Hello,

We are a start-up of therapists and engineers working with spinal injury clinics. We need a walking exoskeleton for the lower body: a powered frame, worn over ordinary clothes and flat shoes, with which people whose legs are paralysed can rise from a chair, walk on crutches and sit down again. Clinics are waiting for the first units. After those we expect to need 40 a year, and details will still change as users report back.

Wearers are 1.55 to 1.80 m tall and weigh up to 100 kg. A therapist must be able to refit the frame from one wearer to the next with hand tools. The wearer shifts across sideways from a wheelchair with one helper, so the way in must be open.

The whole thing may weigh 20 kg with its battery. Standing, it may be 650 mm wide at its widest setting, because of clinic doors. It should give three hours of walking on a charge, and the battery must change without tools. It is used indoors, on ramps up to 1 in 12. Padding that lies against the body must come off without tools for washing.

If the power fails, the wearer's legs must not fold, and a helper must then be able to let the wearer down without power. The therapist walks behind and needs a stop within reach that works even if the software hangs. We will have the product examined to IEC 80601-2-78 later.

We aim at 15,000 dollars a unit for parts and assembly, and can't pay for tooling that the next change would scrap.

Our builder is a general small-series shop with casting, sewing, sheet metal, moulding, machining, composites, welding and 3D printing, and the usual suppliers of electronics, drives, springs and finishes.

**Design reasoning**

**What rising and walking ask of the joints**

Rising from a chair is the hardest moment. With a 100 kg wearer, about 1,000 N sits above the knees. I assume that the arms take a third through the crutches, and that the load acts 0.2 m behind the knee: 1,000 x 2/3 / 2 x 0.2 = 67 N m at each knee. At the hip the leaning trunk, 68 kg with its centre 0.25 m ahead, asks 670 x 2/3 / 2 x 0.25 = 56 N m. A step asks most with the leg raised. A 16 kg leg with 7 kg of frame, its centre 0.38 m below the hip and swung to 35 degrees, asks 23 x 9.8 x 0.38 x sin 35 = 49 N m. For speed, a knee that straightens by 50 degrees in 0.5 s averages 100 deg/s and peaks near 157.

Hip and knee are close enough for one drive, used four times. That means one set of spares and one seat to machine, which suits the cost aim. The ankles stay unpowered. Two more drives would add 3 kg, and the mass is already tight.

The door width settles the kind of drive. An in-line planetary gear motor of this torque is some 150 mm long and would stand out sideways. I take a flat 90 mm brushless motor, 27 mm long, on a short size 25 strain wave reducer of 100:1. The thigh with its covers is then 75 mm thick. At the widest waist setting the frame measures 2 x (180 + 55 + 37) = 544 mm, and about 565 mm with the legs turned out by 3 degrees. Gear motors 75 mm longer would bring it past 700.

The motor's 0.44 N m makes 44 N m through the gear before losses. I rate the joint at 34 N m continuous, 100 N m peak and 159 deg/s. Each driven joint runs on the reducer's own crossed roller bearing and no other. At peak torque the thigh cuff pulls with 100 N m / 0.125 m = 800 N, 152 mm to the side of the knee's rollers. That twists the thigh by up to 122 N m, shared between its two bearings, and has to be tested.

**A frame that fits the next wearer**

By usual proportions, wearers of 1.55 to 1.80 m need 380 to 441 mm from hip to knee and 381 to 443 mm from knee to ankle. The thigh is two milled 7075 housings, 30 mm deep, that overlap and screw together in rows of M5 holes at 10 mm pitch, from 360 to 440 mm. Screws alone would have to hold the joint torque by friction, so each housing has a key that runs in the other's recess. At 440 mm the keys are only 51 mm apart and carry 100 / 0.051 = 1,960 N each. On 7 x 3 mm of flat flank that is 93 MPa.

Castings or carbon shells could be lighter. Both need tools for every shape, and the client's changes would scrap them. The housings also need accurate seats and many threads. So I mill them.

The shank is two 12 mm rods, 35 mm apart. A single 12 mm rod would see 100 N m / 170 mm3 = 590 MPa, more than 7075 bears. As a pair they share the moment as push and pull of 100 / 0.035 = 2.9 kN, or 57 MPa in their 8 mm necks, before local bending. Keys in the necks set the length from 390 to 430 mm, and clamps take out the play. That is with the 300 mm rods of the model; spare sets of 290 and 320 mm, turned alike but not drawn, widen it to 380 to 450 mm.

The cuffs pass the torque to the limbs. The thigh cuff's arm reaches 92.5 mm inward: 800 x 92.5 / 405 mm3 = 183 MPa in its plain 30 x 9 mm section, and roughly 250 through the last screw hole. 6061 would be at its yield there, so arms and cuff plates are 7075, which yields at about 500. Fatigue at that hole is still to be calculated. 6061 serves for covers and lightly loaded pieces.

**Getting in sideways**

With fixed hips, a helper would have to lift the wearer over a thigh. Instead each leg hangs on an upright hinge behind the hip and swings out by 60 degrees. The hinge must be rigid in walking. A 50 N push at a seated wearer's knee, 472 mm ahead of the hinge, makes 24 N m, or 790 N at 30 mm radius. A ball detent would give way. A sprung 8 mm steel bolt locks the hinge at 3 and 60 degrees, and when lifted it runs in a track whose ends are the stops. The 18 mm shaft is fixed in the waist's block, and the leg's block turns on it in two bronze bushes. The hinge blocks slide along a crossbar and two depth rails, so that width and depth fit the wearer too.

**Feet**

The foot is a half sole with a rolled heel wall, both 4 mm 5052 sheet and welded, 102 mm wide inside for the wearer's own shoe. The ankle swings 15 degrees each way between acetal washers pressed by a disc spring, whose friction keeps the toes up in the air. Below it a 3 mm spring steel plate flexes sideways. Five degrees over its 50 mm slot strains it by 1.5 x 0.087 / 50 = 0.26%, about 500 MPa. Full-hard 301 strip yields near 965 MPa, but every step bends the plate and the frame's weight adds to it, so its fatigue life at the slot has to be worked out before release.

**When the power goes**

Shorting the motor windings only damps a joint, and the wearer would sink. So each knee has a brake beside the motor, where it adds nothing to the thickness. A spring presses a lined lever on the rotor's rim: 15 N x 3.9 leverage x 0.5 friction x 45 mm x 100 = 132 N m at the knee. A solenoid lifts it while the knee is driven. For letting down by hand, a thumb screw above each knee lifts the lever with its cone in 5.4 turns, and the shorted motor then slows the descent.

The stop is a latching 40 mm mushroom button on the right side of the rear box, within reach from behind. It breaks one RUN line, which opens the supply relays, shorts the motors and drops the brakes without any firmware.

**Battery, cables and made-up pieces**

Twenty-one cells give 25.2 V x 13.5 Ah = 340 Wh. At an estimated mean of 90 W that is 3.8 hours. The battery slides down into a dock on the back plate and is freed by a thumb latch.

Each leg has one harness from the rear box to the hip's driver board, which feeds the knee's board through a slack loop in a small box on the thigh. The loop behind the hip is 365 mm long, for every waist setting. No cable passes the knee.

Battery case, lid, dock, controller cover and the cables' box and guide are printed in PA12 powder, because 40 a year don't pay for moulds. Drives, boards' plugs, solenoids, switches and cells are bought.

**Assembly and service**

Each reducer goes into its output link first, then the thigh housing, motor, wave generator and cap. The brake follows, the thigh halves are joined at length, and shank and foot are built onto the knee's link. Waist, hinges and rails are built up, the legs hung on them, and the harnesses laid before the covers close. Belts and battery come last. The straps that hold the cuffs also cover the cuff plates' screws, so opening a strap gives access to both.

**What holds and what doesn't**

- Rising with 100 kg: the torque is met by calculation, 100 N m peak against 67. The cuffs' side load on the joint bearings must be compared with the reducer's rated moment, then tested.
- Mass of 20 kg: missed. My tally is about 22.5 kg, of which the four drives are 6 kg. Housings, links, brackets, bars and covers must together lose 2.5 kg and the weight of the hip brakes, as the thigh housings' walls are down to 3 mm already. How much can go at 100 N m has to be worked out, and any excess left put to the client.
- Width of 650 mm: met, about 565 mm.
- Wearers of 1.55 to 1.80 m: met in leg length. The thigh's range covers them to within 1 mm, in steps of 10 mm. The shank's 300 mm rods alone miss by 9 mm at the short end and 13 mm at the tall end, so each unit comes with two more sets, of 290 and 320 mm. Together they reach from 380 to 450 mm. Between the hip caps there are at most 2 x (180 + 55 - 34) = 402 mm, and about 10 more with the legs turned out. Whether the hips of a seated 100 kg wearer fit has to be checked against body data before release.
- Refitting with hand tools: met, the leg lengths and the waist are set with screws.
- Way in from a wheelchair: 60 degrees of opening, to be tested with users.
- Three hours: met if the 90 W holds, to be tested. Battery change without tools: met.
- Ramps of 1 in 12, or 4.8 degrees: met in standing, as the ankle swings 15. A long step's push-off already uses all 15 on the level, so steps must be shorter on a ramp, which is to be tested.
- Washable padding: met. The leg cuffs come off with their straps. Trunk pads that were bonded on could not be washed, so they sit on 3 mm patches of hook-and-loop. One half is bonded to the pad, the other to the belt's tongue or the metal, and the pad peels off between them.
- Power failure: the knees hold 132 N m by calculation, against 67 in rising, and the lining's friction is to be tested. It is missed at the hips, which have no brake and are only damped, so the wearer must steady the trunk on the crutches. Each hip must get the knee's brake and hand release, whose 132 N m exceeds the 56 asked in rising; room for them beside the harness has to be worked out, with the release in a helper's reach from outside. Letting down by hand is to be tested.
- Stop without software: met in the circuit. But it too leaves the hips only damped, so its safe use also depends on the hip brakes. IEC 80601-2-78 is to be tested.
- 15,000 dollars: not costed, so not shown. Parts and assembly must be priced before the first units are ordered. One drive for hips and knees, milled frames and printed cases without tooling serve it.

**Open points**

The model that follows doesn't have these yet:
- Hip brakes: they hold up the release.
- Lighter metal parts: they can follow while the first unit is tested, but must be in before clinics get any, and must pass the load tests themselves.

design.py (build123d, millimetres) builds the pieces and their assembly, and ends with product, the parts list, where each made piece names the folder of its shop programs. Part 1 of 4:

FILE: design.py
"""It faces -x, and its left leg is at -y."""
import math
from collections import defaultdict

from build123d import *


CUT, LEFT, RIGHT = Mode.SUBTRACT, 1, -1
UP, DOWN = (Align.CENTER, Align.CENTER, Align.MIN), (Align.CENTER, Align.CENTER, Align.MAX)

# ---- Skeleton and pose
THIGH, SHANK, ANKLE_HEIGHT = 380, 390, 116
HIP_HEIGHT = SHANK + ANKLE_HEIGHT
HINGE_BACK, HINGE_HALF, HINGE_IN = 92, 160, 55  # spreading axis: behind the hip, off centre, inside the thigh's parting face
SPREAD, HIP_BENT, KNEE_BENT = 3, 90, 90
SPREAD_RANGE, HIP_RANGE, KNEE_RANGE, ANKLE_SWING, ANKLE_FLEX = (0, 60), (-17, 107), (0, 105), 15, 5
STEP = 10  # pitch of the adjusting holes
# With screws, a fitter sets the thigh from 360 to 440, the shank from 390 to 430 (380 to 450 with the unit's spare rods, 10 shorter and 20 longer),
# and the spreading axis 92 to 132 behind the hip and 130 to 180 off centre. These settings are not listed as joints

# ---- Metric screws: pitch, clearance hole, counterbore, socket
PITCH = {3: 0.5, 4: 0.7, 5: 0.8, 6: 1}
CLEAR = {3: 3.4, 4: 4.5, 5: 5.5, 6: 6.6}
SINK = {3: 6.5, 4: 8, 5: 9.5, 6: 11}
CAP_HEAD = {3: 5.5, 4: 7, 5: 8.5, 6: 10}
CAP_KEY, FLAT_KEY = {3: 2.5, 4: 3, 5: 4, 6: 5}, {3: 2, 4: 2.5, 5: 3, 6: 4}

# ---- Joint drive. z runs from the thigh's parting face toward the motor, -y toward the driver board.
JOINT_R, WALL, FRAME_H, FLOOR, SKIRT = 60, 3, 30, 6, 7.5
RATIO, RATED, PEAK, SPEED = 100, 34, 100, 159
SPLINE_D, SPLINE_Z, SPLINE_CIRCLE = 84, -2, 76  # size 25 hat-type strain wave unit: circular spline
RING_D, RING_Z, RING_END, RING_CIRCLE, BOLTS = 110, -4, -24, 102, 12  # its output ring
WAVE_D, WAVE_BORE, WAVE_CIRCLE, WAVE_Z, WAVE_END = 60.5, 24, 30, -2.5, -9  # its wave generator
MOTOR_D, MOTOR_L, MOTOR_PILOT, MOTOR_CIRCLE, MOTOR_TAB = 90, 27, 28, 40, 58  # EC 90 flat
ROLLER_CIRCLE, ROLLER_Z, ROLLER_D, ROLLERS, RACE_D, LIP_D, LIP_T = 85, -14, 4, 48, 86, 88, 4  # its crossed roller bearing and lip seal
BEARING_BORE, BEARING_D, BEARING_W, BEARING_ZS = 12, 24, 6, (-5.5, 16)  # the motor's two 61901 ball bearings
SHAFT_D, SHAFT_END, KEY_W, KEY_L, KEYWAY_TO = 10, -15, 3, 10, 6.4  # DIN 6885 key
HUB_FLANGE_D, HUB_FLANGE_END, HUB_END = 37, -12, -15.5
LINK_Z, LINK_END, GREASE_D, LEAD_IN = -8, -30, 64, 0.5
ORING_BORE, OUTPUT_ORING_BORE, ORING_CORD, ORING_ROOM, ORING_GROOVE, ORING_SEAT = 66, 90, 1, 2.4, 1.7, 0.8  # squeezed 20%
GROOVE_R, GROOVE_Z = (43.5, 56), 0.5  # room for the output bolts' heads
DOG_AT, DOG_HALF, DOG_HORN, DOG_W, DOG_BASE, DOG_H, DOG_TRACK = 45, 54, 50, 7.6, 3, 7, 9  # hard stop under four output bolts
HEAD_AT, HEAD_R, HEAD_SCREWS = -55, 49, [(2, -8), (2, 8)]  # encoder read head
ENCODER_BORE, ENCODER_D, ENCODER_T, ENCODER_SEAT = 88, 94, 2, 0.5  # its ring is centred by a recess of the reducer
PILOT_FIT, PILOT_LEAD = 0.01, 0.3  # four such fits centre the wave generator within 0.02
CAP_D, CAP_T, CAP_SCREW_OFF = 118, 4, 15
BOARD_T, BOARD_Z, PEG_IN = 1.6, 10, 8.7
DRIVER_W, DRIVER_L, DRIVER_Y = 74, 100, -162
DRIVER_HOLES = [(x, y) for x in (-33, 33) for y in (-45, 45)]
DRIVER_PLUGS = {"J1": -23.5, "J2": 0, "J3": 0}  # x of the motor rail's outlet, of its inlet at the far end, and of the phases
PLINTH_W, PLINTH_L, PLINTH_Y, THERMAL_GAP, THERMAL_T = 44, 20, 13, 1, 1.25  # under the MOSFETs; the board squeezes the pad

# ---- Knee brake. A spring presses a lined lever on the rotor's bell, and a solenoid lifts it while the knee is driven.
# 15 N x leverage 3.9 x friction 0.5 x 45 mm is 1.3 N m, or 130 N m at the knee. The stroke lifts the lining 0.4 to 0.7.
# With the brake on, the solenoid is slid in its slots until the spring is at its fitted length; that takes up 0.3 of lining either way.
LEVER_AT, LEVER_Z, LEVER_W, LEVER_T, LEVER_PIN_D, LEVER_PIN_L, LEVER_LIFT = -30, 21.5, 7.8, 8, 4, 16, 2
LINING_AT, LINING_ARC, LINING_T, BOND = -48, 10, 2, 0.1
SOLENOID_X, SOLENOID_Y, SOLENOID_Z, SOLENOID_W, SOLENOID_H, SOLENOID_L, SOLENOID_FOOT, SOLENOID_SET = -24.5, -69, 21, 20, 16, 31, 9, 2
PLUNGER_D, PLUNGER_PIN, PLUNGER_IN, STROKE = 8, 3, 20, 2.5
BRAKE_SPRING = dict(wire=0.9, outer=11, active_coils=5, free_length=23.5, fitted_length=12)
# Without power, a helper turns in a captive thumb screw above each knee cap. Its cone lifts the lever by a hook and keeps it lifted,
# and the shorted motor lets the wearer down at about 30 degrees a second. The driver tries its brake before each rise.
RELEASE_X, RELEASE_Y, RELEASE_M, RELEASE_TURNS, RELEASE_BOSS_D, RELEASE_HEAD_D, RELEASE_HEAD_H = 19, -74, 6, 5.4, 11, 16, 5
CONE_D, CONE_TIP_D, CONE_ANGLE, RELEASE_CLIP, HOOK_W, HOOK_OFF, HOOK_HALF = 4.7, 0.6, 20, (3.2, 7, 0.6), 6, 1.2, 5
RELEASE_SPRING = dict(wire=0.6, outer=8, active_coils=4, free_length=17, fitted_length=11)  # keeps the screw where it is set

# ---- Thigh
UPPER_SPAN, COVER_T, COVER_SKIN, COVER_ROUND = 203, 7, 2, 5
COVER_POST, COVER_SIDE, COVER_END = (43, -30), (52, -98), (33, -242)
ROW_X, ROW_H, EAR_R, RECESS_W, RECESS_T = 52.5, 14, 7.5, 90, 3.5
UPPER_KEY_Y, LOWER_KEY_Y, THIGH_KEY = -248, -243, (RECESS_W - 0.1, 11, 3)  # each frame's key runs in the other's recess
UPPER_EARS, UPPER_EAR_T, UPPER_ROW = (-243, -263), 10, range(-180, -99, STEP)
LOWER_L, LOWER_EAR, LOWER_EAR_T, LOWER_ROW = 250, -260, 8, range(-237, -76, STEP)
NOTCH_R = 12  # lets the knee bracket fold in
INNER_T, BULGE_R, BULGE_H, NECK_W, NECK_END = 3, 50, 5, 50, -88
INNER_CORNERS, INNER_LUG_R, INNER_LUGS = [(52, -92), (52, -242)], 54.5, (45, 135)
BOX_W, BOX_TOP, BOX_END, BOX_H, TONGUE_END, TONGUE_T, BOX_SCREWS = 60, -62, -92, 41, -169, 7, [(-36, -77), (36, -77)]
LINK_HOLE = (-17, -78)  # the knee's harness passes the floor
ENTRY_W, ENTRY_Z, TRUNK_Z, BOOT_END, BUNDLE, LANE = 14, 16, 23, 74, 6.4, 52.1
GROMMET_W, GROMMET_H, GROMMET_DROP = 10, 14, 9
CLIP_X, CLIP_YS, CLIP_H = 42.2, (-69, -137, -205), 10

# ---- Hip side. x runs fore and aft, y up from the hip axis, z outward.
BAR_H, BAR_T, BAR_ROW, SLOT_W, KEEPER_W, KEEPER_T = 60, 10, 21.5, 12, 18, 4
KEY_FIT, KEY_H, KEEPER_PLAY = SLOT_W - 0.1, BAR_T - KEEPER_T - 0.2, 0.3
ARM_TOP, ARM_Z, FLARE_R = 161, -14, 50
RAIL_Y, RAIL_FRONT, RAIL_BACK, RAIL_SLOT = 91, -47, 117, (-4, 102)
RAIL_SCREWS, RAIL_ROW = [(x, y) for x in (-20, 0, 20) for y in (-14, 14)], range(-18, RAIL_BACK, STEP)
RAIL_DOWELS, DOWEL_D, DOWEL_L, DOWEL_PRESS, DOWEL_SLIP = [(-10, -14), (10, 14)], 5, 16, -0.02, 0.03
BELT_W, BELT_T, BELT_SLOT, LAP_SLOT_X, LAP_SLOT_W, PAD_T = 50, 1.5, 56, -38, 6, 8
BARREL_R, BLOCK_L, BLOCK_TIP, BLOCK_BASE, BLOCK_RIB = 15, 70, 8, 6, 2.5
BLOCK_SCREWS, KEY_SCREWS = [(x, y) for x in (20, 40, 60) for y in (-BAR_ROW, BAR_ROW)], (30, 60)
WAIST_KEY_SCREWS = (50, 60)  # clear of the handle
PIN_D, BUSH_D, BUSH_L, BUSH_FLANGE, BUSH_FLANGE_D, END_PLAY, END_WASHER_D, END_WASHER_T, HINGE_THREAD = 18, 20, 16, 1, 24, 0.4, 28, 5, 13
# A sprung bolt locks the spreading hinge for walking and wide open. Lifted, it stays in a track whose ends are the hinge's stops.
LOCK_R, LOCK_AT, LOCK_D, LOCK_SEAT_D, LOCK_STEM_D, LOCK_IN, LOCK_LIFT, KNOB_H = 30, -4, 8, 6, 4, 5, 5.5, 9.5
SECTOR_R, SECTOR_T, LOCK_TRACK_W, LOCK_TRACK_H = 37, 10, 8.4, 4
LOCK_SPRING = dict(wire=0.7, outer=7.7, active_coils=12, free_length=42, fitted_length=30)
CHEST_Y, CHEST_T, CHEST_TOP_W = 122, 4, 40
PLATE_BEND = 40  # inner radius of the chest and cuff plates, wide enough to bend 7075-T6 cold
CHEST_PATH = [(42, 10, PLATE_BEND), (64, -14, PLATE_BEND), (58,)]  # straight, then bend angle and inner radius
CHEST_FOOT_SCREWS, CHEST_ROWS, EXT_ROW = [(9, -20), (9, 20), (29, 0)], (-8, -28, -48), 12.5
EXT_L, EXT_T, EXT_MID, EXT_SLOT_X, EXT_SLOT_Y, EXT_SLOT_W = 130, 6, -18, 23, 32, 5
CHEST_PAD, LAP_PAD, SIDE_PAD, FLAP_L, TAB_R = (282, 72), (110, 80), (68, BAR_H), 340, 18
PAD_FASTENER = (30, 44, 3)  # hook and loop, closed
# Each belt's left half runs on as a tongue behind the right half and its flap, and along the wearer's flank. They lap by 390 as drawn;
# round a trunk of 350 x 280 they still lap by 240, which holds 840 N at 7 N/cm2 against 330 N at the hips' peak torque.
BELT_SEWN, BELT_TURN, BELT_SPARE, CHEST_FLANK, LAP_FLANK = 100, 15, 70, 158, 160

# ---- Waist. x runs to the right, y up from the hip axis, z backward.
CROSS_L, CROSS_Y = 360, RAIL_Y + BAR_H + BUSH_FLANGE
CROSS_Z = HINGE_BACK + BARREL_R
CROSS_SLOT, CROSS_ROW, WINDOW = (61, 154), range(60, 161, STEP), (96, 20)
CROSS_SCREWS = [(x, y) for x in (-52, 52) for y in (-14, 14)]
HANDLE_D, HANDLE_R, HANDLE_OUT, HANDLE_SPAN, HANDLE_X, HANDLE_TILT = 10, 15, 32, 82, 134, 21
BACK_Z, BACK_T, BACK_W, BACK_TOP, BACK_TOP_W, BACK_WAIST = CROSS_Z + BAR_T, 5, 180, 252, 96, 122
TRAY_BOTTOM, TRAY_TOP, TRAY_R, TRAY_H, TRAY_FLOOR = -50, 115, 35, 19, 2
TRAY_SCREWS, TRAY_CABLE_Y, SUPPLY_X = [(x, y) for x in (-82, 82) for y in (15, 65)], -6, 12
HOOD_H, HOOD_CHAMFER, SHELL, SWITCH_Z, SWITCH_Y, ROCKER_D, SWITCH_DEEP = 32, 8, 2.5, 12, 40, 20, 23
STOP_D, MUSHROOM_D = 16, 40
MAIN_W, MAIN_L, MAIN_Y, BUZZER = 90, 110, 15, (27, -43)
MAIN_PLUGS = {"J4": (-40, 24), "J5": (14, -22)}  # power switch and stop button
MAIN_HOLES = [(x, y) for x in (-40, 40) for y in (-50, 0, 50)]
DOCK_W, DOCK_BOTTOM, DOCK_TOP, DOCK_BASE, DOCK_H = 76, 164, 250, 5, 12
DOCK_SCREWS, DOCK_SCREW_Z = [(x, y) for x in (-21, 21) for y in (187, 245)], DOCK_BASE - 1
LATCH_T, LATCH_ROOT, LATCH_TOP, BARB, LATCH_OPEN = 6.5, 182, 266, 3.5, 3.5  # the battery's latch: a square barb that a thumb frees with 13 N, at 0.7% strain
DOCK_LEAD, RIB_X, RIB_W, RIB_H, RIB_TOP = 3, -10, 4, 2.5, 228  # lead-ins, and the rib that keeps an upturned battery out
TEE_W, TEE_NECK, TEE_T, TEE_BOTTOM, TEE_TOP, SLIDE = 60, 50, 4, 170, 242, 0.3
BATTERY_W, BATTERY_H, BATTERY_D, BATTERY_Y, LID_T = 180, 102, 74, 199, 4
CELL_D, CELL_L, CELLS, CELLS_Y, PACK_SOCKET = 21.4, 72, (7, 3), -5, 55  # 21700 cells in their wrap
# The pack slides in between four ribs. Foam, squeezed by a quarter below and a third at each end, holds it up against two shelves and between the case's end and a collar on the lid.
CUSHION_T, END_PAD, END_GAP, PACK_PLAY, PACK_RIBS, PACK_RIB_W, SHELF_T, SHELF_EDGES, COLLAR = 10, (56, 68, 3), 2, 0.3, (-28, 18), 8, 2, (-7.5, 26), (50, 68)
CONTACT_W, CONTACT_L, CONTACT_Y, STUD_Y = 20, 14, 232, 4.5  # its studs and leads lie in a duct above the front shelf
GAUGE_W, GAUGE_L = 38, 46
LID_SCREWS = [(0, 45.5), (-30, -45), (27.5, -45)]
BACK_PAD, BACK_PAD_Y = (48, 34, 3), 212

# ---- Shank. x runs fore and aft, y down from the knee or ankle axis, z inward.
ROD_D, ROD_X, ROD_Z, ROD_BORE, NECK_D, NECK_L, ROD_END = 12, 17.5, 21, 12.1, 8, 8.2, 8
SOCKET_W, SOCKET_OUT, SOCKET_IN, CLAMP_AT, CLAMP_X, CLAMP_W, CLAMP_L, CLAMP_GAP = 55, 11, 31, 15, 7.5, 41, 20, 2
KEY_HOLES, ROD_KEY_T = (35, 45, 55), 4  # from the socket's mouth
KNEE_MOUTH, ANKLE_MOUTH, SLOPE_FROM, SLOPE_TO, BRACKET_FROM = 125, -91, 58, 7, 52
KNEE_KEY, ANKLE_KEY = KNEE_MOUTH - KEY_HOLES[-1], ANKLE_MOUTH + KEY_HOLES[-1]  # the rods stand on the floors of their bores
ROD_L = SHANK + ANKLE_KEY - KNEE_KEY + 2 * ROD_END
ANKLE_R, ANKLE_TAPER, ANKLE_STEP, ANKLE_FACE = 24, -60, -22, 19
WASHER_D, WASHER_T, PIVOT_D, JOURNAL_D, SPRING_H, ANKLE_CAP_T = 42, 2, 20, 17, 1.7, 4
CAP_PIN_D, CAP_PIN_L, CAP_PIN_Y, CAP_PIN_OUT = 2.5, 8, -5.7, 1.8  # keeps the cap from turning its screw
FLEX_W, FLEX_TOP_W, FLEX_T, FLEX_END, FLEX_CORNER, FLEX_SLOT, FLEX_SLOT_Y, FOOT_SCREW_Y = 50, 18, 3, 110, 4, (50, 15), 62, 98
FLEX_Z = ANKLE_FACE + WASHER_T
STACK_END = FLEX_Z + FLEX_T + WASHER_T + SPRING_H
FOOT_SCREWS = (-17.5, 0, 17.5)

# ---- Foot. x runs backward from the heel's centre, z up.
HEEL_R, FOOT_T, FOOT_STRAIGHT, HEEL_H, SOLE_PAD_T, TOE_OUT, HEEL_BACK = 55, 4, 98, 57, 3, 5, 26
SLOPE_START, FOOT_SLOPE, STRAP_ALONG, STRAP_IN, STRAP_SLOT_W = -22, 30, 45, 7.5, 5
HEEL_WINDOW_Z, HEEL_WINDOW_H, HEEL_WINDOW_HALF = 24, 24, 60
BOSS_T, BOSS_H, TREAD = 15, 22, (56, 76, 1.5)

# ---- Cuffs
ARM_T, ARM_BEND, ARM_SCREWS = 9, 28, (-15, 0, 15, 30)
PLATE_T, PLATE_H, PLATE_FLAT, PLATE_WING, PLATE_ANGLE = 4, 62, 30, 15, 22
PLATE_SCREWS, CUFF_CLAMP_H, CUFF_CLAMP_OUT, CUFF_CLAMP_IN = (-10, 0, 10), 25, 10, 36
SPACER_T, SPACER_W, SPACER_X, SPACER_EAR, SPACER_EAR_W = 8, 30, 52, 20, 13
# place along the link, face that carries the arm, arm width, its screws and its row of holes, cuff's back, its centre inward and down the limb, its height, half its outline,
# how many bends its tongue runs on inside it, the heading at which the flap's free end starts, the straight of its sewn end, and heading and straight of the strap's ends.
# Let out, the thigh cuff shuts on 610 round and the shank cuff on 450; their straps then still lap by over 100.
THIGH_CUFF = dict(at=-125, face=FRAME_H + INNER_T + SPACER_T, arm=30, screws=4, holes=5, back=66, centre=138, down=-24, high=136,
                  half=[(5, 24, 60), (36, 132, 35), (36, 24, 60)], tongue=4, grip=204, sewn=2, ends=[(229, -22), (159, 25)])
SHANK_CUFF = dict(at=165, face=CUFF_CLAMP_IN, arm=25, screws=3, holes=4, back=74, centre=105, down=4, high=106,
                  half=[(5, 90, 50), (36, 90, 50)], tongue=1, grip=225, sewn=35, ends=[(270, -20), (90, 2)])
CUFF_RIM, CUFF_FLAP_W = 9, 80  # the liner shows beyond the band; a flap shuts the band in front


# ======== Features that many pieces share
def sin(a): return math.sin(math.radians(a))
def cos(a): return math.cos(math.radians(a))
def tan(a): return math.tan(math.radians(a))
def polar(r, a): return r * cos(a), r * sin(a)
def level(z): return Plane.XY.offset(z)
def both(*points): return [(k * x, y) for x, y in points for k in (-1, 1)]
def circle_of(d, count, start=0): return [polar(d / 2, start + 360 * k / count) for k in range(count)]


def spots(points, z, way=1):
    """Mouths of holes, and seats of their screws, on a face at z that looks up (1) or down (-1)."""
    return [Location((x, y, z), (0 if way > 0 else 180, 0, 0)) for x, y in points]


def drilled(places, d, depth):
    with Locations(*places):
        Cylinder(d / 2, depth, align=DOWN, mode=CUT)


def tapped(places, m, depth):
    """A blind thread, drilled three pitches deeper."""
    drilled(places, m, depth)
    drilled(places, m - PITCH[m], depth + 3 * PITCH[m])


def reamed(places, d, depth):
    """A blind seat for a pin, drilled 1 deeper."""
    drilled(places, d, depth)
    drilled(places, round(d - 0.2, 1), depth + 1)


def counterbored(places, m, depth, sunk):
    drilled(places, CLEAR[m], depth)
    drilled(places, SINK[m], sunk)


def countersunk(places, m, depth):
    """For ISO 10642 heads."""
    drilled(places, CLEAR[m], depth)
    with Locations(*places):
        Cone(m / 2, 1.12 * m, 0.62 * m, align=DOWN, mode=CUT)


def lead_in(places, d, size):
    with Locations(*places):
        Cone(d / 2, d / 2 + size, size, align=DOWN, mode=CUT)


def ring(inner, outer, z0, z1, mode=Mode.ADD):
    """A disc or ring about z, by its diameters."""
    with BuildSketch(level(z0)) as plan:
        with Locations(Rot(0, 0, -90)):
            Circle(outer / 2)
        if inner:
            Circle(inner / 2, mode=CUT)
    extrude(plan.sketch, z1 - z0, mode=mode)


def turned(*profile):
    """A round body from its half section, as (diameter, z)."""
    with BuildSketch(Plane.XZ) as half:
        outline(*[(d / 2, z) for d, z in profile])
    revolve(half.sketch, Axis.Z)


def outline(*points, mode=Mode.ADD):
    area = sum(a[0] * b[1] - a[1] * b[0] for a, b in zip(points, points[1:] + points[:1]))
    Polygon(*(points if area > 0 else points[::-1]), align=None, mode=mode)


def patch(x0, x1, y0, y1, r=0, mode=Mode.ADD):
    with Locations(((x0 + x1) / 2, (y0 + y1) / 2)):
        RectangleRounded(abs(x1 - x0), abs(y1 - y0), r, mode=mode) if r else Rectangle(abs(x1 - x0), abs(y1 - y0), mode=mode)


def oblong(a, b, width, mode=Mode.ADD):
    SlotCenterPoint(((a[0] + b[0]) / 2, (a[1] + b[1]) / 2), b, width, mode=mode)


def arc_slot(r, start, end, width):
    mid, out, within = (start + end) / 2, r + width / 2, r - width / 2
    tip = lambda a, way: Vector(polar(r, a)) + Vector(polar(width / 2, a + 90 * way))
    with BuildLine() as edge:
        ThreePointArc(polar(out, start), polar(out, mid), polar(out, end))
        ThreePointArc(polar(out, end), tip(end, 1), polar(within, end))
        ThreePointArc(polar(within, end), polar(within, mid), polar(within, start))
        ThreePointArc(polar(within, start), tip(start, -1), polar(out, start))
    make_face(edge.edges())


def kinks(plan):
    """The vertices at which a sketch's outline has a corner."""
    ends = [(e @ t, e % t) for e in plan.edges() for t in (0, 1)]
    ways = lambda v: [way for at, way in ends if (at - Vector(v)).length < 1e-4]
    return [v for v in plan.vertices() if abs(ways(v)[0].dot(ways(v)[1])) < 0.999]


def stations(path, t):
    """The frames at which each straight of a bent strip starts, on its middle line, and the one at its end."""
    here, frames = Location(), []
    for straight, *bend in path:
        frames.append(here)
        here = here * Pos(straight, 0)
        if bend:
            r = math.copysign(bend[1] + t / 2, bend[0])
            here = here * Pos(0, r) * Rot(0, 0, bend[0]) * Pos(0, -r)
    return frames + [here]


def taut(*turns):
    """Where webbing starts, and its path, when it is drawn taut round circles: (centre, radius of its middle line), negative where it bends right and 0 at its ends."""
    runs = []
    for (a, r), (b, s) in zip(turns, turns[1:]):
        span = Vector(b) - Vector(a)
        runs.append((math.sqrt(span.length ** 2 - (s - r) ** 2), math.degrees(math.atan2(span.Y, span.X) - math.asin((s - r) / span.length))))
    path = [(length, (after - heading) % math.copysign(360, r), abs(r) - BELT_T / 2) for (length, heading), (_, after), (_, r) in zip(runs, runs[1:], turns[1:])]
    return Pos(turns[0][0]) * Rot(0, 0, runs[0][1]), path + [runs[-1][:1]]


def strip(path, t, width):
    """Sheet or webbing bent along a path that starts along +x; its width lies along z."""
    frames, point = stations(path, t), lambda frame, x, y: (frame * Pos(x, y)).position
    with BuildSketch() as section:
        with BuildLine():
            for y in (-t / 2, t / 2):
                for (straight, *bend), here, after in zip(path, frames, frames[1:]):
                    Line(point(here, 0, y), point(here, straight, y))
                    if bend:
                        r = math.copysign(bend[1] + t / 2, bend[0])
                        ThreePointArc(point(here, straight, y), point(here * Pos(straight, r) * Rot(0, 0, bend[0] / 2), 0, y - r), point(after, 0, y))
            for end in (frames[0], frames[-1]):
                Line(point(end, 0, -t / 2), point(end, 0, t / 2))
        make_face()
    extrude(section.sketch, width / 2, both=True)


def on_strip(frame, t, points, way):
    """Spots on the left (1) or right (-1) face of a strip's straight, as (along, across)."""
    return [frame * Location((along, way * t / 2, across), (-90 * way, 0, 0)) for along, across in points]


# ======== Joint drive
SPLINE_BOLTS, RING_BOLTS = circle_of(SPLINE_CIRCLE, BOLTS, 15), circle_of(RING_CIRCLE, BOLTS)
MOTOR_BOLTS, WAVE_BOLTS, CAP_SCREWS = circle_of(MOTOR_CIRCLE, 3, 90), circle_of(WAVE_CIRCLE, 4, 45), circle_of(RING_CIRCLE, 2)
SPLINE_SINK = 4.2
READ_HEAD = Rot(0, 0, HEAD_AT) * Pos(HEAD_R, 0)
KEY_Z = (WAVE_Z + SHAFT_END) / 2


def drive_seat(stops):
    """In a thigh frame: skirt, pilots and bolt circles of reducer and motor, and the stop dog's track between two angles."""
    ring(0, 2 * JOINT_R, -SKIRT, 0)
    ring(0, 2 * GROOVE_R[1], -SKIRT, RING_Z + 0.5, CUT)
    ring(2 * GROOVE_R[0], 2 * GROOVE_R[1], RING_Z, GROOVE_Z, CUT)
    ring(0, SPLINE_D, RING_Z, SPLINE_Z, CUT)  # H6 pilot of the circular spline
    lead_in(spots([(0, 0)], RING_Z + 0.5, -1), SPLINE_D, PILOT_LEAD)
    ring(ORING_BORE, ORING_BORE + 2 * ORING_GROOVE, SPLINE_Z, SPLINE_Z + ORING_SEAT, CUT)
    ring(0, GREASE_D, SPLINE_Z, 0, CUT)
    ring(0, MOTOR_PILOT, 0, FLOOR, CUT)  # H6 pilot of the motor
    reach = DOG_HALF - math.degrees((DOG_TRACK - DOG_W) / RING_CIRCLE)
    with BuildSketch(level(GROOVE_Z)) as track:
        arc_slot(RING_CIRCLE / 2, min(stops) - reach, max(stops) + reach, DOG_TRACK)
    extrude(track.sketch, RING_Z + DOG_H + 0.5 - GROOVE_Z, dir=(0, 0, 1), mode=CUT)
    with BuildSketch(Plane(READ_HEAD)) as window:
        RectangleRounded(10.4, 10, 4.2)
    extrude(window.sketch, FLOOR, mode=CUT)
    drilled([READ_HEAD * p for p in spots(HEAD_SCREWS, FLOOR)], 3, FLOOR)
    counterbored(spots(SPLINE_BOLTS, FLOOR), 4, FLOOR - SPLINE_Z, SPLINE_SINK)
    countersunk(spots(MOTOR_BOLTS, 0, -1), 5, FLOOR)


def output_cup():
    """In a hip link or knee bracket: the H7 seat of the reducer's output ring, its bolt circle, and the cap's seat."""
    ring(0, RING_D, RING_END, LINK_Z, CUT)
    lead_in(spots([(0, 0)], LINK_Z), RING_D, LEAD_IN)
    ring(0, GREASE_D, LINK_END, RING_END, CUT)
    ring(0, ORING_BORE + ORING_ROOM, LINK_END, LINK_END + ORING_SEAT, CUT)
    ring(0, OUTPUT_ORING_BORE + ORING_ROOM, RING_END - ORING_SEAT, RING_END, CUT)  # seals the bolts off, and frees the flexspline's diaphragm
    ring(74, 92, LINK_END, RING_END - 3, CUT)  # lightened
    drilled(spots(RING_BOLTS, LINK_END, -1), 4, RING_END - LINK_END)
    drilled([Rot(0, 0, 90 + k * CAP_SCREW_OFF) * p for k in (LEFT, RIGHT) for p in spots(CAP_SCREWS, LINK_END, -1)], 3, RING_END - LINK_END)


def make_joint_cap():
    with BuildPart() as cap:
        turned((0, -CAP_T), (CAP_D - 4, -CAP_T), (CAP_D, 2 - CAP_T), (CAP_D, 0), (GREASE_D - 0.2, 0), (GREASE_D - 0.2, 1.2), (GREASE_D - 0.8, 1.5), (0, 1.5))
        countersunk(spots(CAP_SCREWS, -CAP_T, -1), 3, CAP_T)
    return cap.part


def make_input_hub():
    pilot = WAVE_BORE - PILOT_FIT
    with BuildPart() as hub:
        turned((SHAFT_D, HUB_END), (17, HUB_END), (18, HUB_END + 0.5), (18, HUB_FLANGE_END), (HUB_FLANGE_D, HUB_FLANGE_END), (HUB_FLANGE_D, WAVE_END),
               (pilot, WAVE_END), (pilot, WAVE_Z - 0.5), (pilot - 1, WAVE_Z), (SHAFT_D + 0.8, WAVE_Z), (SHAFT_D, WAVE_Z - 0.4))
        drilled(spots(WAVE_BOLTS, WAVE_END), CLEAR[3], WAVE_END - HUB_FLANGE_END)
        with BuildSketch(level(HUB_END)):
            patch(0, KEYWAY_TO, -KEY_W / 2, KEY_W / 2)  # DIN 6885 keyway
        extrude(amount=WAVE_Z - HUB_END, mode=CUT)
    return hub.part


def make_stop_dog():
    with BuildPart() as dog:
        with BuildSketch():
            arc_slot(RING_CIRCLE / 2, -DOG_HALF, DOG_HALF, DOG_W)
        extrude(amount=DOG_H, dir=(0, 0, 1))
        with BuildSketch(level(DOG_BASE)):
            outline((0, 0), polar(RING_CIRCLE, -DOG_HORN), polar(RING_CIRCLE, DOG_HORN))
        extrude(amount=DOG_H, mode=CUT)
        drilled(spots([polar(RING_CIRCLE / 2, k * 180 / BOLTS) for k in (-3, -1, 1, 3)], DOG_BASE), CLEAR[4], DOG_BASE)
    return dog.part


def raceway():
    with BuildSketch(Plane.XZ) as vee:
        with Locations((ROLLER_CIRCLE / 2, ROLLER_Z)):
            Rectangle(ROLLER_D + 0.06, ROLLER_D + 0.06, rotation=45)
    revolve(vee.sketch, Axis.Z, mode=CUT)


def make_circular_spline():
    """With the inner race of the crossed roller bearing."""
    with BuildPart() as spline:
        turned((62, SPLINE_Z), (SPLINE_D - 0.6, SPLINE_Z), (SPLINE_D - PILOT_FIT, SPLINE_Z - 0.3), (SPLINE_D - PILOT_FIT, -21), (66, -21), (66, -10), (62, -10))
        raceway()
        drilled(spots(SPLINE_BOLTS, SPLINE_Z), 4, 8)
    return spline.part


def make_flexspline():
    """The hat, with the outer race of the crossed roller bearing."""
    with BuildPart() as hat:
        turned((WAVE_D + 0.1, WAVE_Z), (61.8, WAVE_Z), (61.8, RING_END + 0.6), (RACE_D, RING_END + 0.6), (RACE_D, RING_Z - LIP_T), (LIP_D, RING_Z - LIP_T), (LIP_D, RING_Z),
               (RING_D - 0.02, RING_Z), (RING_D - 0.02, RING_END + 0.5), (RING_D - 1, RING_END), (WAVE_D + 0.1, RING_END))
        raceway()
        ring(LIP_D, ENCODER_D + 0.04, RING_Z - ENCODER_SEAT, RING_Z, CUT)
        drilled(spots(RING_BOLTS, RING_Z), CLEAR[4], RING_Z - RING_END)
    return hat.part


def make_crossed_rollers():
    """In their cage; every other one leans the other way."""
    with BuildPart() as rollers:
        ring(ROLLER_CIRCLE - 0.6, ROLLER_CIRCLE + 0.6, ROLLER_Z - ROLLER_D, ROLLER_Z + ROLLER_D)
        with Locations(*[Rot(0, 0, 360 * (k + 0.5) / ROLLERS) * Location((ROLLER_CIRCLE / 2, 0, ROLLER_Z), (0, 45 * (-1) ** k, 0)) for k in range(ROLLERS)]):
            Cylinder(ROLLER_D / 2, ROLLER_D - 0.1)
    return rollers.part


def make_lip_seal():
    with BuildPart() as seal:
        foot = RING_Z - LIP_T
        turned((LIP_D, RING_Z), (LIP_D, foot), (LIP_D - 1.4, foot), (LIP_D - 1.4, RING_Z - 1), (SPLINE_D + 1.2, foot + 0.5), (SPLINE_D - PILOT_FIT, foot + 1), (SPLINE_D + 1.4, RING_Z))
    return seal.part


def make_wave_generator():
    with BuildPart() as cam:
        ring(WAVE_BORE, WAVE_D, WAVE_END, WAVE_Z)
        for z in (WAVE_END, WAVE_Z - 1):
            ring(48, 57, z, z + 1, CUT)  # the thin ball bearing
        drilled(spots(WAVE_BOLTS, WAVE_Z), 3, WAVE_Z - WAVE_END)
    return cam.part


def make_motor_stator():
    """Flange, bearing tube, eighteen wound teeth and the Hall board's tab; z = 0 is the mounting face."""
    with BuildPart() as stator:
        turned((21, -5.5), (MOTOR_PILOT - 1, -5.5), (MOTOR_PILOT - PILOT_FIT, -5), (MOTOR_PILOT - PILOT_FIT, 0), (MOTOR_D, 0), (MOTOR_D, 4.5), (50, 4.5), (50, 20), (28, 20), (28, 22), (21, 22))
        for z in BEARING_ZS:
            ring(0, BEARING_D, z, z + BEARING_W, CUT)
        with BuildSketch(level(8)):
            with PolarLocations(32, 18):
                Rectangle(15, 7)
            with PolarLocations(39, 18):
                Rectangle(2, 11)
        extrude(amount=14)
        with BuildSketch(level(1)):
            patch(-14, 14, -MOTOR_TAB, -40)
        extrude(amount=4.5)
        with BuildSketch(level(1)):
            patch(-14, 14, -MOTOR_TAB, -47)
        extrude(amount=11)
        drilled(spots(MOTOR_BOLTS, 0, -1), 5, 7.5)
    return stator.part


def make_motor_rotor():
    """Bell, magnets and keyed shaft."""
    shoulder, end = WAVE_Z - FLOOR, SHAFT_END - FLOOR
    with BuildPart() as rotor:
        turned((0, end), (SHAFT_D - 1, end), (SHAFT_D - PILOT_FIT, end + 0.5), (SHAFT_D - PILOT_FIT, shoulder), (BEARING_BORE, shoulder), (BEARING_BORE, 22), (15, 22), (15, 22.6), (28, 22.6),
               (28, 24.5), (86, 24.5), (86, 6), (MOTOR_D, 6), (MOTOR_D, 25), (MOTOR_D - 2, 26), (30, 26), (30, MOTOR_L), (0, MOTOR_L))
        with BuildSketch(level(8)):
            with PolarLocations(42.2, 24):
                Rectangle(2.4, 9)
        extrude(amount=14)
        with BuildSketch(Plane.YZ.offset(SHAFT_D / 2 - 1.8)):
            with Locations((0, KEY_Z - FLOOR)):
                SlotOverall(KEY_L, KEY_W - 0.02, rotation=90)  # P9
        extrude(amount=KEY_W, mode=CUT)
        drilled(spots([(0, 0)], end, -1), 4, 10)
    return rotor.part


def make_motor_bearing():
    with BuildPart() as bearing:
        ring(BEARING_BORE, BEARING_D, 0, BEARING_W)
        chamfer(bearing.edges().filter_by(GeomType.CIRCLE), 0.3)
        for z in (0, BEARING_W - 0.4):
            ring(15.5, 20.8, z, z + 0.4, CUT)  # its seals
    return bearing.part


def make_shaft_key():
    with BuildPart() as key:
        with BuildSketch(Plane.YZ):
            SlotOverall(KEY_L, KEY_W, rotation=90)
        extrude(amount=KEY_W)
    return key.part


def make_washer(bore, d, t):
    with BuildPart() as washer:
        ring(bore, d, 0, t)
    return washer.part


def make_o_ring(bore):
    with BuildPart() as seal:
        Torus((bore + ORING_CORD) / 2, ORING_CORD / 2)
    return seal.part


def make_read_head():
    with BuildPart() as head:
        with BuildSketch(level(-2)):
            RectangleRounded(10, 9.6, 4)
        extrude(amount=FLOOR + 2)
        with BuildSketch(level(GROOVE_Z + 0.5)):  # the output bolts pass it by 1
            patch(-2.8, 5, -5, 5)
        extrude(amount=-FLOOR, mode=CUT)
        with BuildSketch(level(FLOOR)):
            patch(-2.5, 6, -11.5, 11.5, 2)
        extrude(amount=2)
        with BuildSketch(level(FLOOR)):
            patch(-2.5, 5, -4.5, 4.5, 1)
        extrude(amount=4)
        drilled(spots(HEAD_SCREWS, FLOOR + 2), CLEAR[3], 2)
    return head.part


def make_board(width, length, holes, pegs):
    with BuildPart() as board:
        with BuildSketch():
            RectangleRounded(width, length, 3)
            with Locations(*holes):
                Circle(1.6, mode=CUT)
            with Locations(*pegs):  # of the Mega-Fit sockets
                Circle(1.5, mode=CUT)
        extrude(amount=BOARD_T)
    return board.part


def make_driver_board():
    pegs = [(DRIVER_PLUGS[ref], end * (DRIVER_L / 2 - PEG_IN)) for ref, end in (("J1", 1), ("J2", -1), ("J3", 1))]
    return make_board(DRIVER_W, DRIVER_L, DRIVER_HOLES, pegs)


def make_main_board():
    return make_board(MAIN_W, MAIN_L, MAIN_HOLES, both((MAIN_W / 2 - PEG_IN, TRAY_CABLE_Y - MAIN_Y)))


def make_pad(length, width, t, r):
    with BuildPart() as pad:
        with BuildSketch():
            RectangleRounded(length, width, r)
        extrude(amount=t)
    return pad.part


def make_thermal_pad(): return make_pad(PLINTH_W, PLINTH_L, THERMAL_T, 3)


# ======== Knee brake
LEVER_R = MOTOR_D / 2 + LINING_T + BOND + LEVER_W / 2
LEVER_PIVOT = polar(LEVER_R, LEVER_AT)
LINING_PATH = [(0.5, LINING_ARC, MOTOR_D / 2), (0.5,)]
SOLENOID = Pos(SOLENOID_X, SOLENOID_Y, SOLENOID_Z)  # the middle of its front face
SOLENOID_SCREWS = both((6, 2 * SOLENOID_SET - SOLENOID_L - SOLENOID_FOOT))
BED_Z, RELEASE = SOLENOID_Z - SOLENOID_H / 2, Pos(RELEASE_X, RELEASE_Y)
RELEASE_RELIEF, CLIP_GROOVE_W = [k * PITCH[RELEASE_M] - RELEASE_SPRING["fitted_length"] for k in (0, 2)], RELEASE_CLIP[2] + 0.1


def make_brake_lever():
    with BuildPart() as lever:
        with BuildSketch() as plan:
            arc_slot(LEVER_R, -90, LEVER_AT, LEVER_W)
            patch(SOLENOID_X - 4, 0, -LEVER_R - LEVER_W / 2, LEVER_W / 2 - LEVER_R)
            x, y = RELEASE_X + HOOK_HALF, RELEASE_Y - HOOK_OFF  # the hook behind the release screw
            patch(x, x + HOOK_W, y - HOOK_W, LEVER_W - LEVER_R)
            patch(x - 2 * HOOK_HALF, x + HOOK_W, y - HOOK_W, y)
            fillet([v for v in kinks(plan) if v.X > 1], 2)
            oblong((SOLENOID_X + 1, -LEVER_R), (SOLENOID_X - 8, -LEVER_R), PLUNGER_PIN + 0.1, CUT)
        extrude(amount=LEVER_T, dir=(0, 0, 1))
        drilled(spots([LEVER_PIVOT], LEVER_T), LEVER_PIN_D + DOWEL_SLIP, LEVER_T)
    return lever.part


def make_brake_lining(): return webbing(LINING_PATH, LINING_T, LEVER_T)


def make_solenoid():
    """Coil and frame, with a slotted foot behind them."""
    with BuildPart() as solenoid:
        with BuildSketch(Plane.XZ):
            RectangleRounded(SOLENOID_W, SOLENOID_H, 1)
        extrude(amount=SOLENOID_L)
        with BuildSketch(level(-SOLENOID_H / 2)):
            patch(-SOLENOID_W / 2, SOLENOID_W / 2, -SOLENOID_L - SOLENOID_FOOT, -SOLENOID_L)
            for x, y in SOLENOID_SCREWS:
                oblong((x, y + SOLENOID_SET), (x, y - SOLENOID_FOOT), CLEAR[3], CUT)
        extrude(amount=BOARD_T)
        with BuildSketch(Plane.XZ):
            Circle(PLUNGER_D / 2 + 0.05)
        extrude(amount=PLUNGER_IN + STROKE, mode=CUT)
    return solenoid.part


def make_solenoid_plunger():
    """With a collar for the spring, and a cross pin on its flattened end."""
    collar, pin = BRAKE_SPRING["fitted_length"], -LEVER_R - SOLENOID_Y
    with BuildPart() as plunger:
        for d, y0, y1 in ((PLUNGER_D, -PLUNGER_IN, pin + 3), (BRAKE_SPRING["outer"] + 1, collar, collar + 1)):
            with BuildSketch(Plane.XZ.offset(-y1)):
                Circle(d / 2)
            extrude(amount=y1 - y0)
        with BuildSketch():
            patch(-PLUNGER_D, PLUNGER_D, collar + 1, 2 * pin)
        extrude(amount=PLUNGER_D, mode=CUT)
        with Locations((0, pin)):
            Cylinder(PLUNGER_PIN / 2, 6, align=UP)
    return plunger.part


def coil_spring(wire, outer, fitted_length, **_): return make_washer(outer - 2 * wire, outer, fitted_length)
def make_brake_spring(): return coil_spring(**BRAKE_SPRING)
def make_release_spring(): return coil_spring(**RELEASE_SPRING)


def make_release_screw():
    """Knurled head, relief, thread, the groove of its DIN 6799 clip, and the cone; z = 0 is the frame's outer face."""
    groove, (under, relief), tip = RELEASE_CLIP[0], RELEASE_RELIEF, LEVER_Z - 0.5
    end, stem = under - RELEASE_HEAD_H, BED_Z + CLIP_GROOVE_W
    with BuildPart() as screw:
        turned((0, end), (RELEASE_HEAD_D - 1, end), (RELEASE_HEAD_D, end + 0.5), (RELEASE_HEAD_D, under - 0.5), (RELEASE_HEAD_D - 1, under), (CONE_D, under), (CONE_D, relief),
               (RELEASE_M, relief), (RELEASE_M, BED_Z - 0.7), (CONE_D, BED_Z), (groove, BED_Z), (groove, stem), (CONE_D, stem),
               (CONE_D, tip - (CONE_D - CONE_TIP_D) / 2 / tan(CONE_ANGLE)), (CONE_TIP_D, tip), (0, tip))
    return screw.part


def make_release_clip():
    groove, d, t = RELEASE_CLIP
    with BuildPart() as clip:
        with BuildSketch():
            Circle(d / 2)
            Circle(groove / 2, mode=CUT)
            patch(0, d, -0.42 * groove, 0.42 * groove, mode=CUT)
        extrude(amount=t)
    return clip.part


# ======== Thigh
COVER_SCREWS = both(COVER_POST, COVER_SIDE, COVER_END)
UPPER_EAR_SCREWS = both(*[(ROW_X, y) for y in UPPER_EARS])
DRIVER_SCREWS = [(x, y + DRIVER_Y) for x, y in DRIVER_HOLES]
INNER_SCREWS = both(*INNER_CORNERS) + [polar(INNER_LUG_R, a) for a in INNER_LUGS]
SPACER_HOLES = both((SPACER_X, 0), (SPACER_X, SPACER_EAR))
SPACER_SCREWS = [(x, y + THIGH_CUFF["at"]) for x, y in SPACER_HOLES]


def driver_seat():
    """Four bosses, and a plinth that takes the bridge's heat into the frame."""
    with BuildSketch(level(FLOOR)) as bosses:
        with Locations(*DRIVER_SCREWS):
            Circle(3.25)
    extrude(bosses.sketch, BOARD_Z - FLOOR)
    with BuildSketch(level(FLOOR)) as plinth:
        with Locations((0, DRIVER_Y + PLINTH_Y)):
            RectangleRounded(PLINTH_W, PLINTH_L, 3)
    extrude(plinth.sketch, BOARD_Z - THERMAL_GAP - FLOOR)
    drilled(spots(DRIVER_SCREWS, BOARD_Z), 3, BOARD_Z)


def thigh_key(y):
    with BuildSketch() as key:
        with Locations((0, y)):
            RectangleRounded(*THIGH_KEY[:2], 2)
    extrude(key.sketch, -THIGH_KEY[2])


def upper_room():
    """The room under the thigh cover, between the lugs and posts of its screws."""
    with BuildSketch() as room:
        oblong((0, 0), (0, -UPPER_SPAN), 2 * (JOINT_R - WALL))
        for x, y in both(COVER_SIDE):
            oblong((x, y), (2 * x, y), 10, CUT)
        for x, y in both(COVER_END):
            oblong((x, y), (2 * x, 2 * y + UPPER_SPAN), 10, CUT)
        fillet(kinks(room), 4.2)
        with Locations(*both(COVER_POST)):
            Circle(3.75, mode=CUT)
    return room.sketch


def make_upper_thigh_frame():
    with BuildPart() as frame:
        with BuildSketch():
            oblong((0, 0), (0, -UPPER_SPAN), 2 * JOINT_R)
        extrude(amount=FRAME_H)
        with BuildSketch():  # ears
            patch(-JOINT_R, JOINT_R, UPPER_EARS[1], -UPPER_SPAN)
            with Locations(*both((ROW_X, UPPER_EARS[1]))):
                Circle(EAR_R)
            oblong((-37, UPPER_EARS[1]), (37, UPPER_EARS[1]), 16, CUT)
        extrude(amount=UPPER_EAR_T)
        with BuildSketch(level(ROW_H)):
            add(upper_room())
        extrude(amount=FRAME_H, mode=CUT)
        with BuildSketch(level(FLOOR)) as deep:  # between the rails that take the hole rows
            add(upper_room())
            for k in (-1, 1):
                patch(47 * k, 70 * k, UPPER_ROW[0] - 7, COVER_SIDE[1] + 5, 5, CUT)
            fillet(kinks(deep), 4.2)
        extrude(amount=FRAME_H, mode=CUT)
        with BuildSketch():
            patch(-RECESS_W / 2, RECESS_W / 2, -240, BOX_END - 3, 8)
        extrude(amount=RECESS_T, mode=CUT)
        with BuildSketch(level(ENTRY_Z)):  # the harness comes in
            patch(-ENTRY_W / 2, ENTRY_W / 2, 50, JOINT_R + 1)
        extrude(amount=FRAME_H, mode=CUT)
        with BuildSketch():
            with Locations(LINK_HOLE):
                RectangleRounded(20, 22, 4.2)
        extrude(amount=FLOOR, mode=CUT)
        thigh_key(UPPER_KEY_Y)
        drive_seat([90 - DOG_AT + a for a in HIP_RANGE])
        driver_seat()
        tapped(spots(COVER_SCREWS, FRAME_H), 3, 6)
        tapped(spots(both(*[(ROW_X, y) for y in UPPER_ROW]), 0, -1), 5, 9.5)
        drilled(spots(BOX_SCREWS, 0, -1), 3, FLOOR)
        counterbored(spots(UPPER_EAR_SCREWS, UPPER_EAR_T), 5, UPPER_EAR_T, 4)
    return frame.part


def make_thigh_cover():
    with BuildPart() as cover:
        with BuildSketch():
            oblong((0, 0), (0, -UPPER_SPAN), 2 * JOINT_R)
        extrude(amount=COVER_T)
        fillet(cover.edges().group_by(Axis.Z)[-1], COVER_ROUND)
        with BuildSketch():
            add(upper_room())
        extrude(amount=COVER_T - COVER_SKIN, mode=CUT)
        countersunk(spots(COVER_SCREWS, COVER_T), 3, COVER_T)
    return cover.part


def lower_plan(side):
    """The outline of the lower frame and its cover, notched behind the knee."""
    hand = lambda x, y: (side * x, y)
    notch = Vector(polar(JOINT_R + NOTCH_R, -45))
    x, y, _ = notch + Vector(polar(NOTCH_R, 240))
    with BuildSketch() as plan:
        with BuildLine():
            ThreePointArc(hand(*polar(JOINT_R, -45)), (0, JOINT_R), hand(-JOINT_R, 0))
            ThreePointArc(hand(*polar(JOINT_R, -45)), hand(notch.X - NOTCH_R, notch.Y), hand(x, y))
            FilletPolyline(hand(x, y), hand(JOINT_R, y - (JOINT_R - x) * tan(30)), hand(JOINT_R, -LOWER_L), hand(-JOINT_R, -LOWER_L), hand(-JOINT_R, 0), radius=EAR_R)
        make_face()
    return plan.sketch

def lower_thigh_frame(side):
    with BuildPart() as frame:
        extrude(lower_plan(side), FRAME_H, dir=(0, 0, 1))
        with BuildSketch():  # ears
            patch(-JOINT_R, JOINT_R, LOWER_EAR, 20 - LOWER_L)
            with Locations(*both((ROW_X, LOWER_EAR))):
                Circle(EAR_R)
            patch(-RECESS_W / 2, RECESS_W / 2, LOWER_EAR - 20, -LOWER_L, 6.5, CUT)
        extrude(amount=LOWER_EAR_T)
        for z in (BED_Z, FLOOR):
            with BuildSketch(level(z)) as room:
                Circle(JOINT_R - WALL)
                patch(-35, 35, -90, 0)
                patch(-46, 46, WALL - LOWER_L, -74)
                for a in (*INNER_LUGS, LEVER_AT):
                    oblong(polar(LEVER_R, a), polar(2 * LEVER_R, a), 9, CUT)
                if z == FLOOR:  # the solenoid's bed
                    patch(-JOINT_R, SOLENOID_X + SOLENOID_W / 2, SOLENOID_Y + SOLENOID_SCREWS[0][1] - 3, SOLENOID_Y - SOLENOID_L / 2 - 1, mode=CUT)
                fillet(kinks(room), 4.2)
            extrude(amount=FRAME_H, mode=CUT)
        with BuildSketch(level(LEVER_Z)):  # the brake lever lies on its lug
            Circle(JOINT_R - WALL)
            patch(0, JOINT_R, -JOINT_R, 0, mode=Mode.INTERSECT)
        extrude(amount=FRAME_H, mode=CUT)
        with BuildSketch(level(ROW_H)):  # lightened above the hole rows
            patch(WALL - JOINT_R, JOINT_R - WALL, -236, -132, 6.5)
            patch((WALL - JOINT_R) * side, 0, -86, -49, 6.5)
        extrude(amount=FRAME_H, mode=CUT)
        with BuildSketch():
            patch(-RECESS_W / 2, RECESS_W / 2, -235, -80, 6.5)
        extrude(amount=RECESS_T, mode=CUT)
        with Locations((0, -LOWER_L, FRAME_H)):
            Box(GROMMET_W, 3 * WALL, GROMMET_H, align=DOWN, mode=CUT)
        thigh_key(LOWER_KEY_Y)
        drive_seat([90 + side * (DOG_AT - a) for a in KNEE_RANGE])
        driver_seat()
        reamed(spots([LEVER_PIVOT], LEVER_Z), LEVER_PIN_D + DOWEL_PRESS, LEVER_PIN_L - LEVER_T)
        tapped([SOLENOID * p for p in spots(SOLENOID_SCREWS, -SOLENOID_H / 2)], 3, 6)
        with Locations(RELEASE):  # the release screw's boss
            Cylinder(RELEASE_BOSS_D / 2, BED_Z, align=UP)
        drilled([RELEASE * Pos(0, 0, BED_Z)], RELEASE_M, BED_Z)
        tapped(spots(both(*[(ROW_X, y) for y in LOWER_ROW]), 0, -1), 5, 9.5)
        tapped(spots(INNER_SCREWS, FRAME_H), 3, 6)
        tapped(spots(SPACER_SCREWS, FRAME_H), 4, 10.5)
        drilled(spots(both((ROW_X, LOWER_EAR)), LOWER_EAR_T), CLEAR[5], LOWER_EAR_T)
    return frame.part


def keyhole(inset):
    with BuildSketch() as plan:
        Circle(BULGE_R - inset)
        patch(inset - NECK_W / 2, NECK_W / 2 - inset, NECK_END + inset, 0, 10 - inset)
        fillet(kinks(plan), 8.5 + inset)
    return plan.sketch


def inner_cover(side):
    with BuildPart() as cover:
        extrude(lower_plan(side), INNER_T, dir=(0, 0, 1))
        chamfer(cover.edges().group_by(Axis.Z)[-1], 1)
        extrude(keyhole(0), INNER_T + BULGE_H)
        chamfer(cover.edges().group_by(Axis.Z)[-1], 2)
        extrude(keyhole(WALL), INNER_T + BULGE_H - COVER_SKIN, mode=CUT)
        with BuildSketch():
            patch(-46, 46, WALL - LOWER_L, NECK_END - WALL, 6.5)
        extrude(amount=INNER_T / 2, mode=CUT)
        countersunk(spots(INNER_SCREWS, INNER_T), 3, INNER_T)
        drilled(spots(SPACER_SCREWS, INNER_T), CLEAR[4], INNER_T)
    return cover.part


def make_left_lower_thigh_frame(): return lower_thigh_frame(LEFT)
def make_right_lower_thigh_frame(): return lower_thigh_frame(RIGHT)
def make_left_inner_cover(): return inner_cover(LEFT)
def make_right_inner_cover(): return inner_cover(RIGHT)


def make_cable_box():
    """Holds the knee harness's slack for the longest thigh; its tongue slides over the inner cover."""
    with BuildPart() as box:
        with BuildSketch():
            patch(-BOX_W / 2, BOX_W / 2, BOX_END, BOX_TOP, 4)
        extrude(amount=-BOX_H)
        with BuildSketch():
            patch(-42, 42, BOX_END, BOX_TOP, 6)
        extrude(amount=-TONGUE_T)
        with BuildSketch(level(-BOX_H)):
            patch(-BOX_W / 2, BOX_W / 2, TONGUE_END, BOX_TOP, 4)
        extrude(amount=TONGUE_T)
        chamfer(box.edges().group_by(Axis.Z)[0], 1)
        with BuildSketch(level(-BOX_H)):
            patch(-21, 21, TONGUE_END + 5, TONGUE_END + 58, 3)
        extrude(amount=4, mode=CUT)
        with BuildSketch():
            patch(SHELL - BOX_W / 2, BOX_W / 2 - SHELL, BOX_END + SHELL, BOX_TOP - SHELL, 2)
            patch(SHELL - BOX_W / 2, BOX_W / 2 - SHELL, BOX_END, BOX_END + 5)
        extrude(amount=TONGUE_T - BOX_H, mode=CUT)
        drilled(spots(BOX_SCREWS, 0), CLEAR[3], TONGUE_T)
    return box.part


def make_cable_guide():  # grips the harness in the frame's notch, and keeps it off the rotor
    with BuildPart() as guide:
        with BuildSketch(level(FLOOR)):
            arc_slot(MOTOR_D / 2 + 2, -26, 206, 1.6)
        extrude(amount=FRAME_H - FLOOR, dir=(0, 0, 1))
        with BuildSketch(level(FLOOR)):
            patch(-12, 12, MOTOR_D / 2 + 1.5, JOINT_R)
            Circle(JOINT_R - WALL - 0.2, mode=Mode.INTERSECT)
        extrude(amount=ENTRY_Z + 3 - FLOOR)
        with BuildSketch(Plane.XZ):  # a clip at each side, for a left or a right leg
            for x in (-LANE, LANE):
                patch(x - 4.6, x + 4.6, FLOOR, FRAME_H - 2)
                patch(x - 2, x + 2, TRUNK_Z, FRAME_H, mode=CUT)
                with Locations((x, TRUNK_Z)):
                    Circle(BUNDLE / 2, mode=CUT)
        extrude(amount=3, both=True)
        with BuildSketch(level(ENTRY_Z + 0.2)):
            patch(-9, 9, 55, BOOT_END, 3)
            Circle(JOINT_R + 0.2, mode=CUT)
            patch(0.2 - ENTRY_W / 2, ENTRY_W / 2 - 0.2, 56, 62)
        extrude(amount=FRAME_H - ENTRY_Z - 0.2)
        with BuildSketch(level(ENTRY_Z + 3)):
            outline((-5.8, 55), (5.8, 55), (5.8, 60), (BUNDLE / 2, BOOT_END - 6), (-BUNDLE / 2, BOOT_END - 6), (-5.8, 60))
        extrude(amount=FRAME_H, mode=CUT)
        with BuildSketch(Plane.XZ.offset(-BOOT_END)):
            with Locations((0, TRUNK_Z)):
                Circle(BUNDLE / 2)
            patch(-2, 2, TRUNK_Z, FRAME_H)
        extrude(amount=7, mode=CUT)
    return guide.part


def make_grommet():
    """Slides into a notch of a 3 mm wall; the cable runs along y, and z = 0 is the wall's top."""
    with BuildPart() as grommet:
        with BuildSketch():
            Rectangle(GROMMET_W + 4, WALL + 4)
            for k in (-1, 1):
                patch(k * GROMMET_W / 2, k * GROMMET_W, -WALL / 2, WALL / 2, mode=CUT)
        extrude(amount=-GROMMET_H)
        with Locations((0, 0, -GROMMET_DROP)):
            Cylinder(BUNDLE / 2, WALL + 4, rotation=(90, 0, 0), mode=CUT)
    return grommet.part


def make_cable_clip():
    with BuildPart() as clip:
        with BuildSketch(Plane.XZ):
            patch(-4.3, 4.3, 0, 1.5)
            patch(-1.5, 1.5, 0, CLIP_H)
            with Locations((0, CLIP_H)):
                Circle(BUNDLE / 2 + 1.1)
                Circle(BUNDLE / 2, mode=CUT)
            patch(-1.5, 1.5, CLIP_H, 2 * CLIP_H, mode=CUT)
        extrude(amount=5, both=True)
    return clip.part


# ======== Hip side
CHEST = stations(CHEST_PATH, CHEST_T)
CHEST_PLACE = Plane((0, CHEST_Y, LINK_END - CHEST_T / 2), x_dir=(0, 1, 0), z_dir=(-1, 0, 0)).location
CHEST_FOOT = on_strip(CHEST[0], CHEST_T, CHEST_FOOT_SCREWS, 1)
CHEST_HEAD = on_strip(CHEST[-1], CHEST_T, [(x, k * EXT_ROW) for x in CHEST_ROWS for k in (-1, 1)], -1)
LINK_SCREWS = [(x, y + RAIL_Y) for x, y in RAIL_SCREWS]


def make_hip_link():
    with BuildPart() as link:
        with BuildSketch(level(LINK_END)) as plan:
            Circle(JOINT_R)
            oblong((0, 0), (0, ARM_TOP - BAR_H / 2), BAR_H)
            fillet(kinks(plan), FLARE_R)
        extrude(amount=ARM_Z - LINK_END)
        ring(0, 2 * JOINT_R, ARM_Z, LINK_Z)
        output_cup()
        counterbored(spots(LINK_SCREWS, ARM_Z), 6, ARM_Z - LINK_END, 6)
        reamed(spots([(x, y + RAIL_Y) for x, y in RAIL_DOWELS], LINK_END, -1), DOWEL_D + DOWEL_SLIP, DOWEL_L - BAR_T + 1)
        tapped(spots([(x, CHEST_Y + y) for y, x in CHEST_FOOT_SCREWS], LINK_END, -1), 4, 9.5)
    return link.part


def adjusting_slot(x0, x1):
    """In a rail or the crossbar: the slot of a hinge block's key, and the keeper's recess behind it."""
    for width, z in ((SLOT_W, 0), (KEEPER_W, KEY_H - KEEPER_PLAY)):
        with BuildSketch(level(z)) as slot:
            oblong((x0, 0), (x1, 0), width)
        extrude(slot.sketch, BAR_T, mode=CUT)


def make_depth_rail():
    with BuildPart() as rail:
        with BuildSketch():
            patch(RAIL_FRONT, RAIL_BACK, -BAR_H / 2, BAR_H / 2, 5)
            with Locations((LAP_SLOT_X, 0)):
                SlotOverall(BELT_SLOT, LAP_SLOT_W, rotation=90, mode=CUT)
        extrude(amount=BAR_T)
        adjusting_slot(*RAIL_SLOT)
        drilled(spots([(x, k * BAR_ROW) for x in RAIL_ROW for k in (-1, 1)], BAR_T), 5, BAR_T)
        drilled(spots(RAIL_SCREWS, BAR_T), 6, BAR_T)
        drilled(spots(RAIL_DOWELS, BAR_T), DOWEL_D + DOWEL_PRESS, BAR_T)
    return rail.part


def block_end(way):
    """An end face of a hinge block, looking out; an angle a in the block lies at -way * a on it."""
    return Plane((0, way * BAR_H / 2, 0), x_dir=(1, 0, 0), z_dir=(0, way, 0))


def on_block(way, angle):
    return block_end(way).location * Pos(*polar(LOCK_R, -way * angle))


def wedge():
    tip = Vector(BLOCK_L, BLOCK_TIP - BARREL_R)
    touch = math.degrees(math.atan2(tip.Y, tip.X) + math.acos(BARREL_R / tip.length))
    with BuildSketch() as plan:
        with BuildLine():
            Polyline((0, -BARREL_R), (BLOCK_L, -BARREL_R), tip, polar(BARREL_R, touch))
            ThreePointArc(polar(BARREL_R, touch), (-BARREL_R, 0), (0, -BARREL_R))
        make_face()
    return plan.sketch
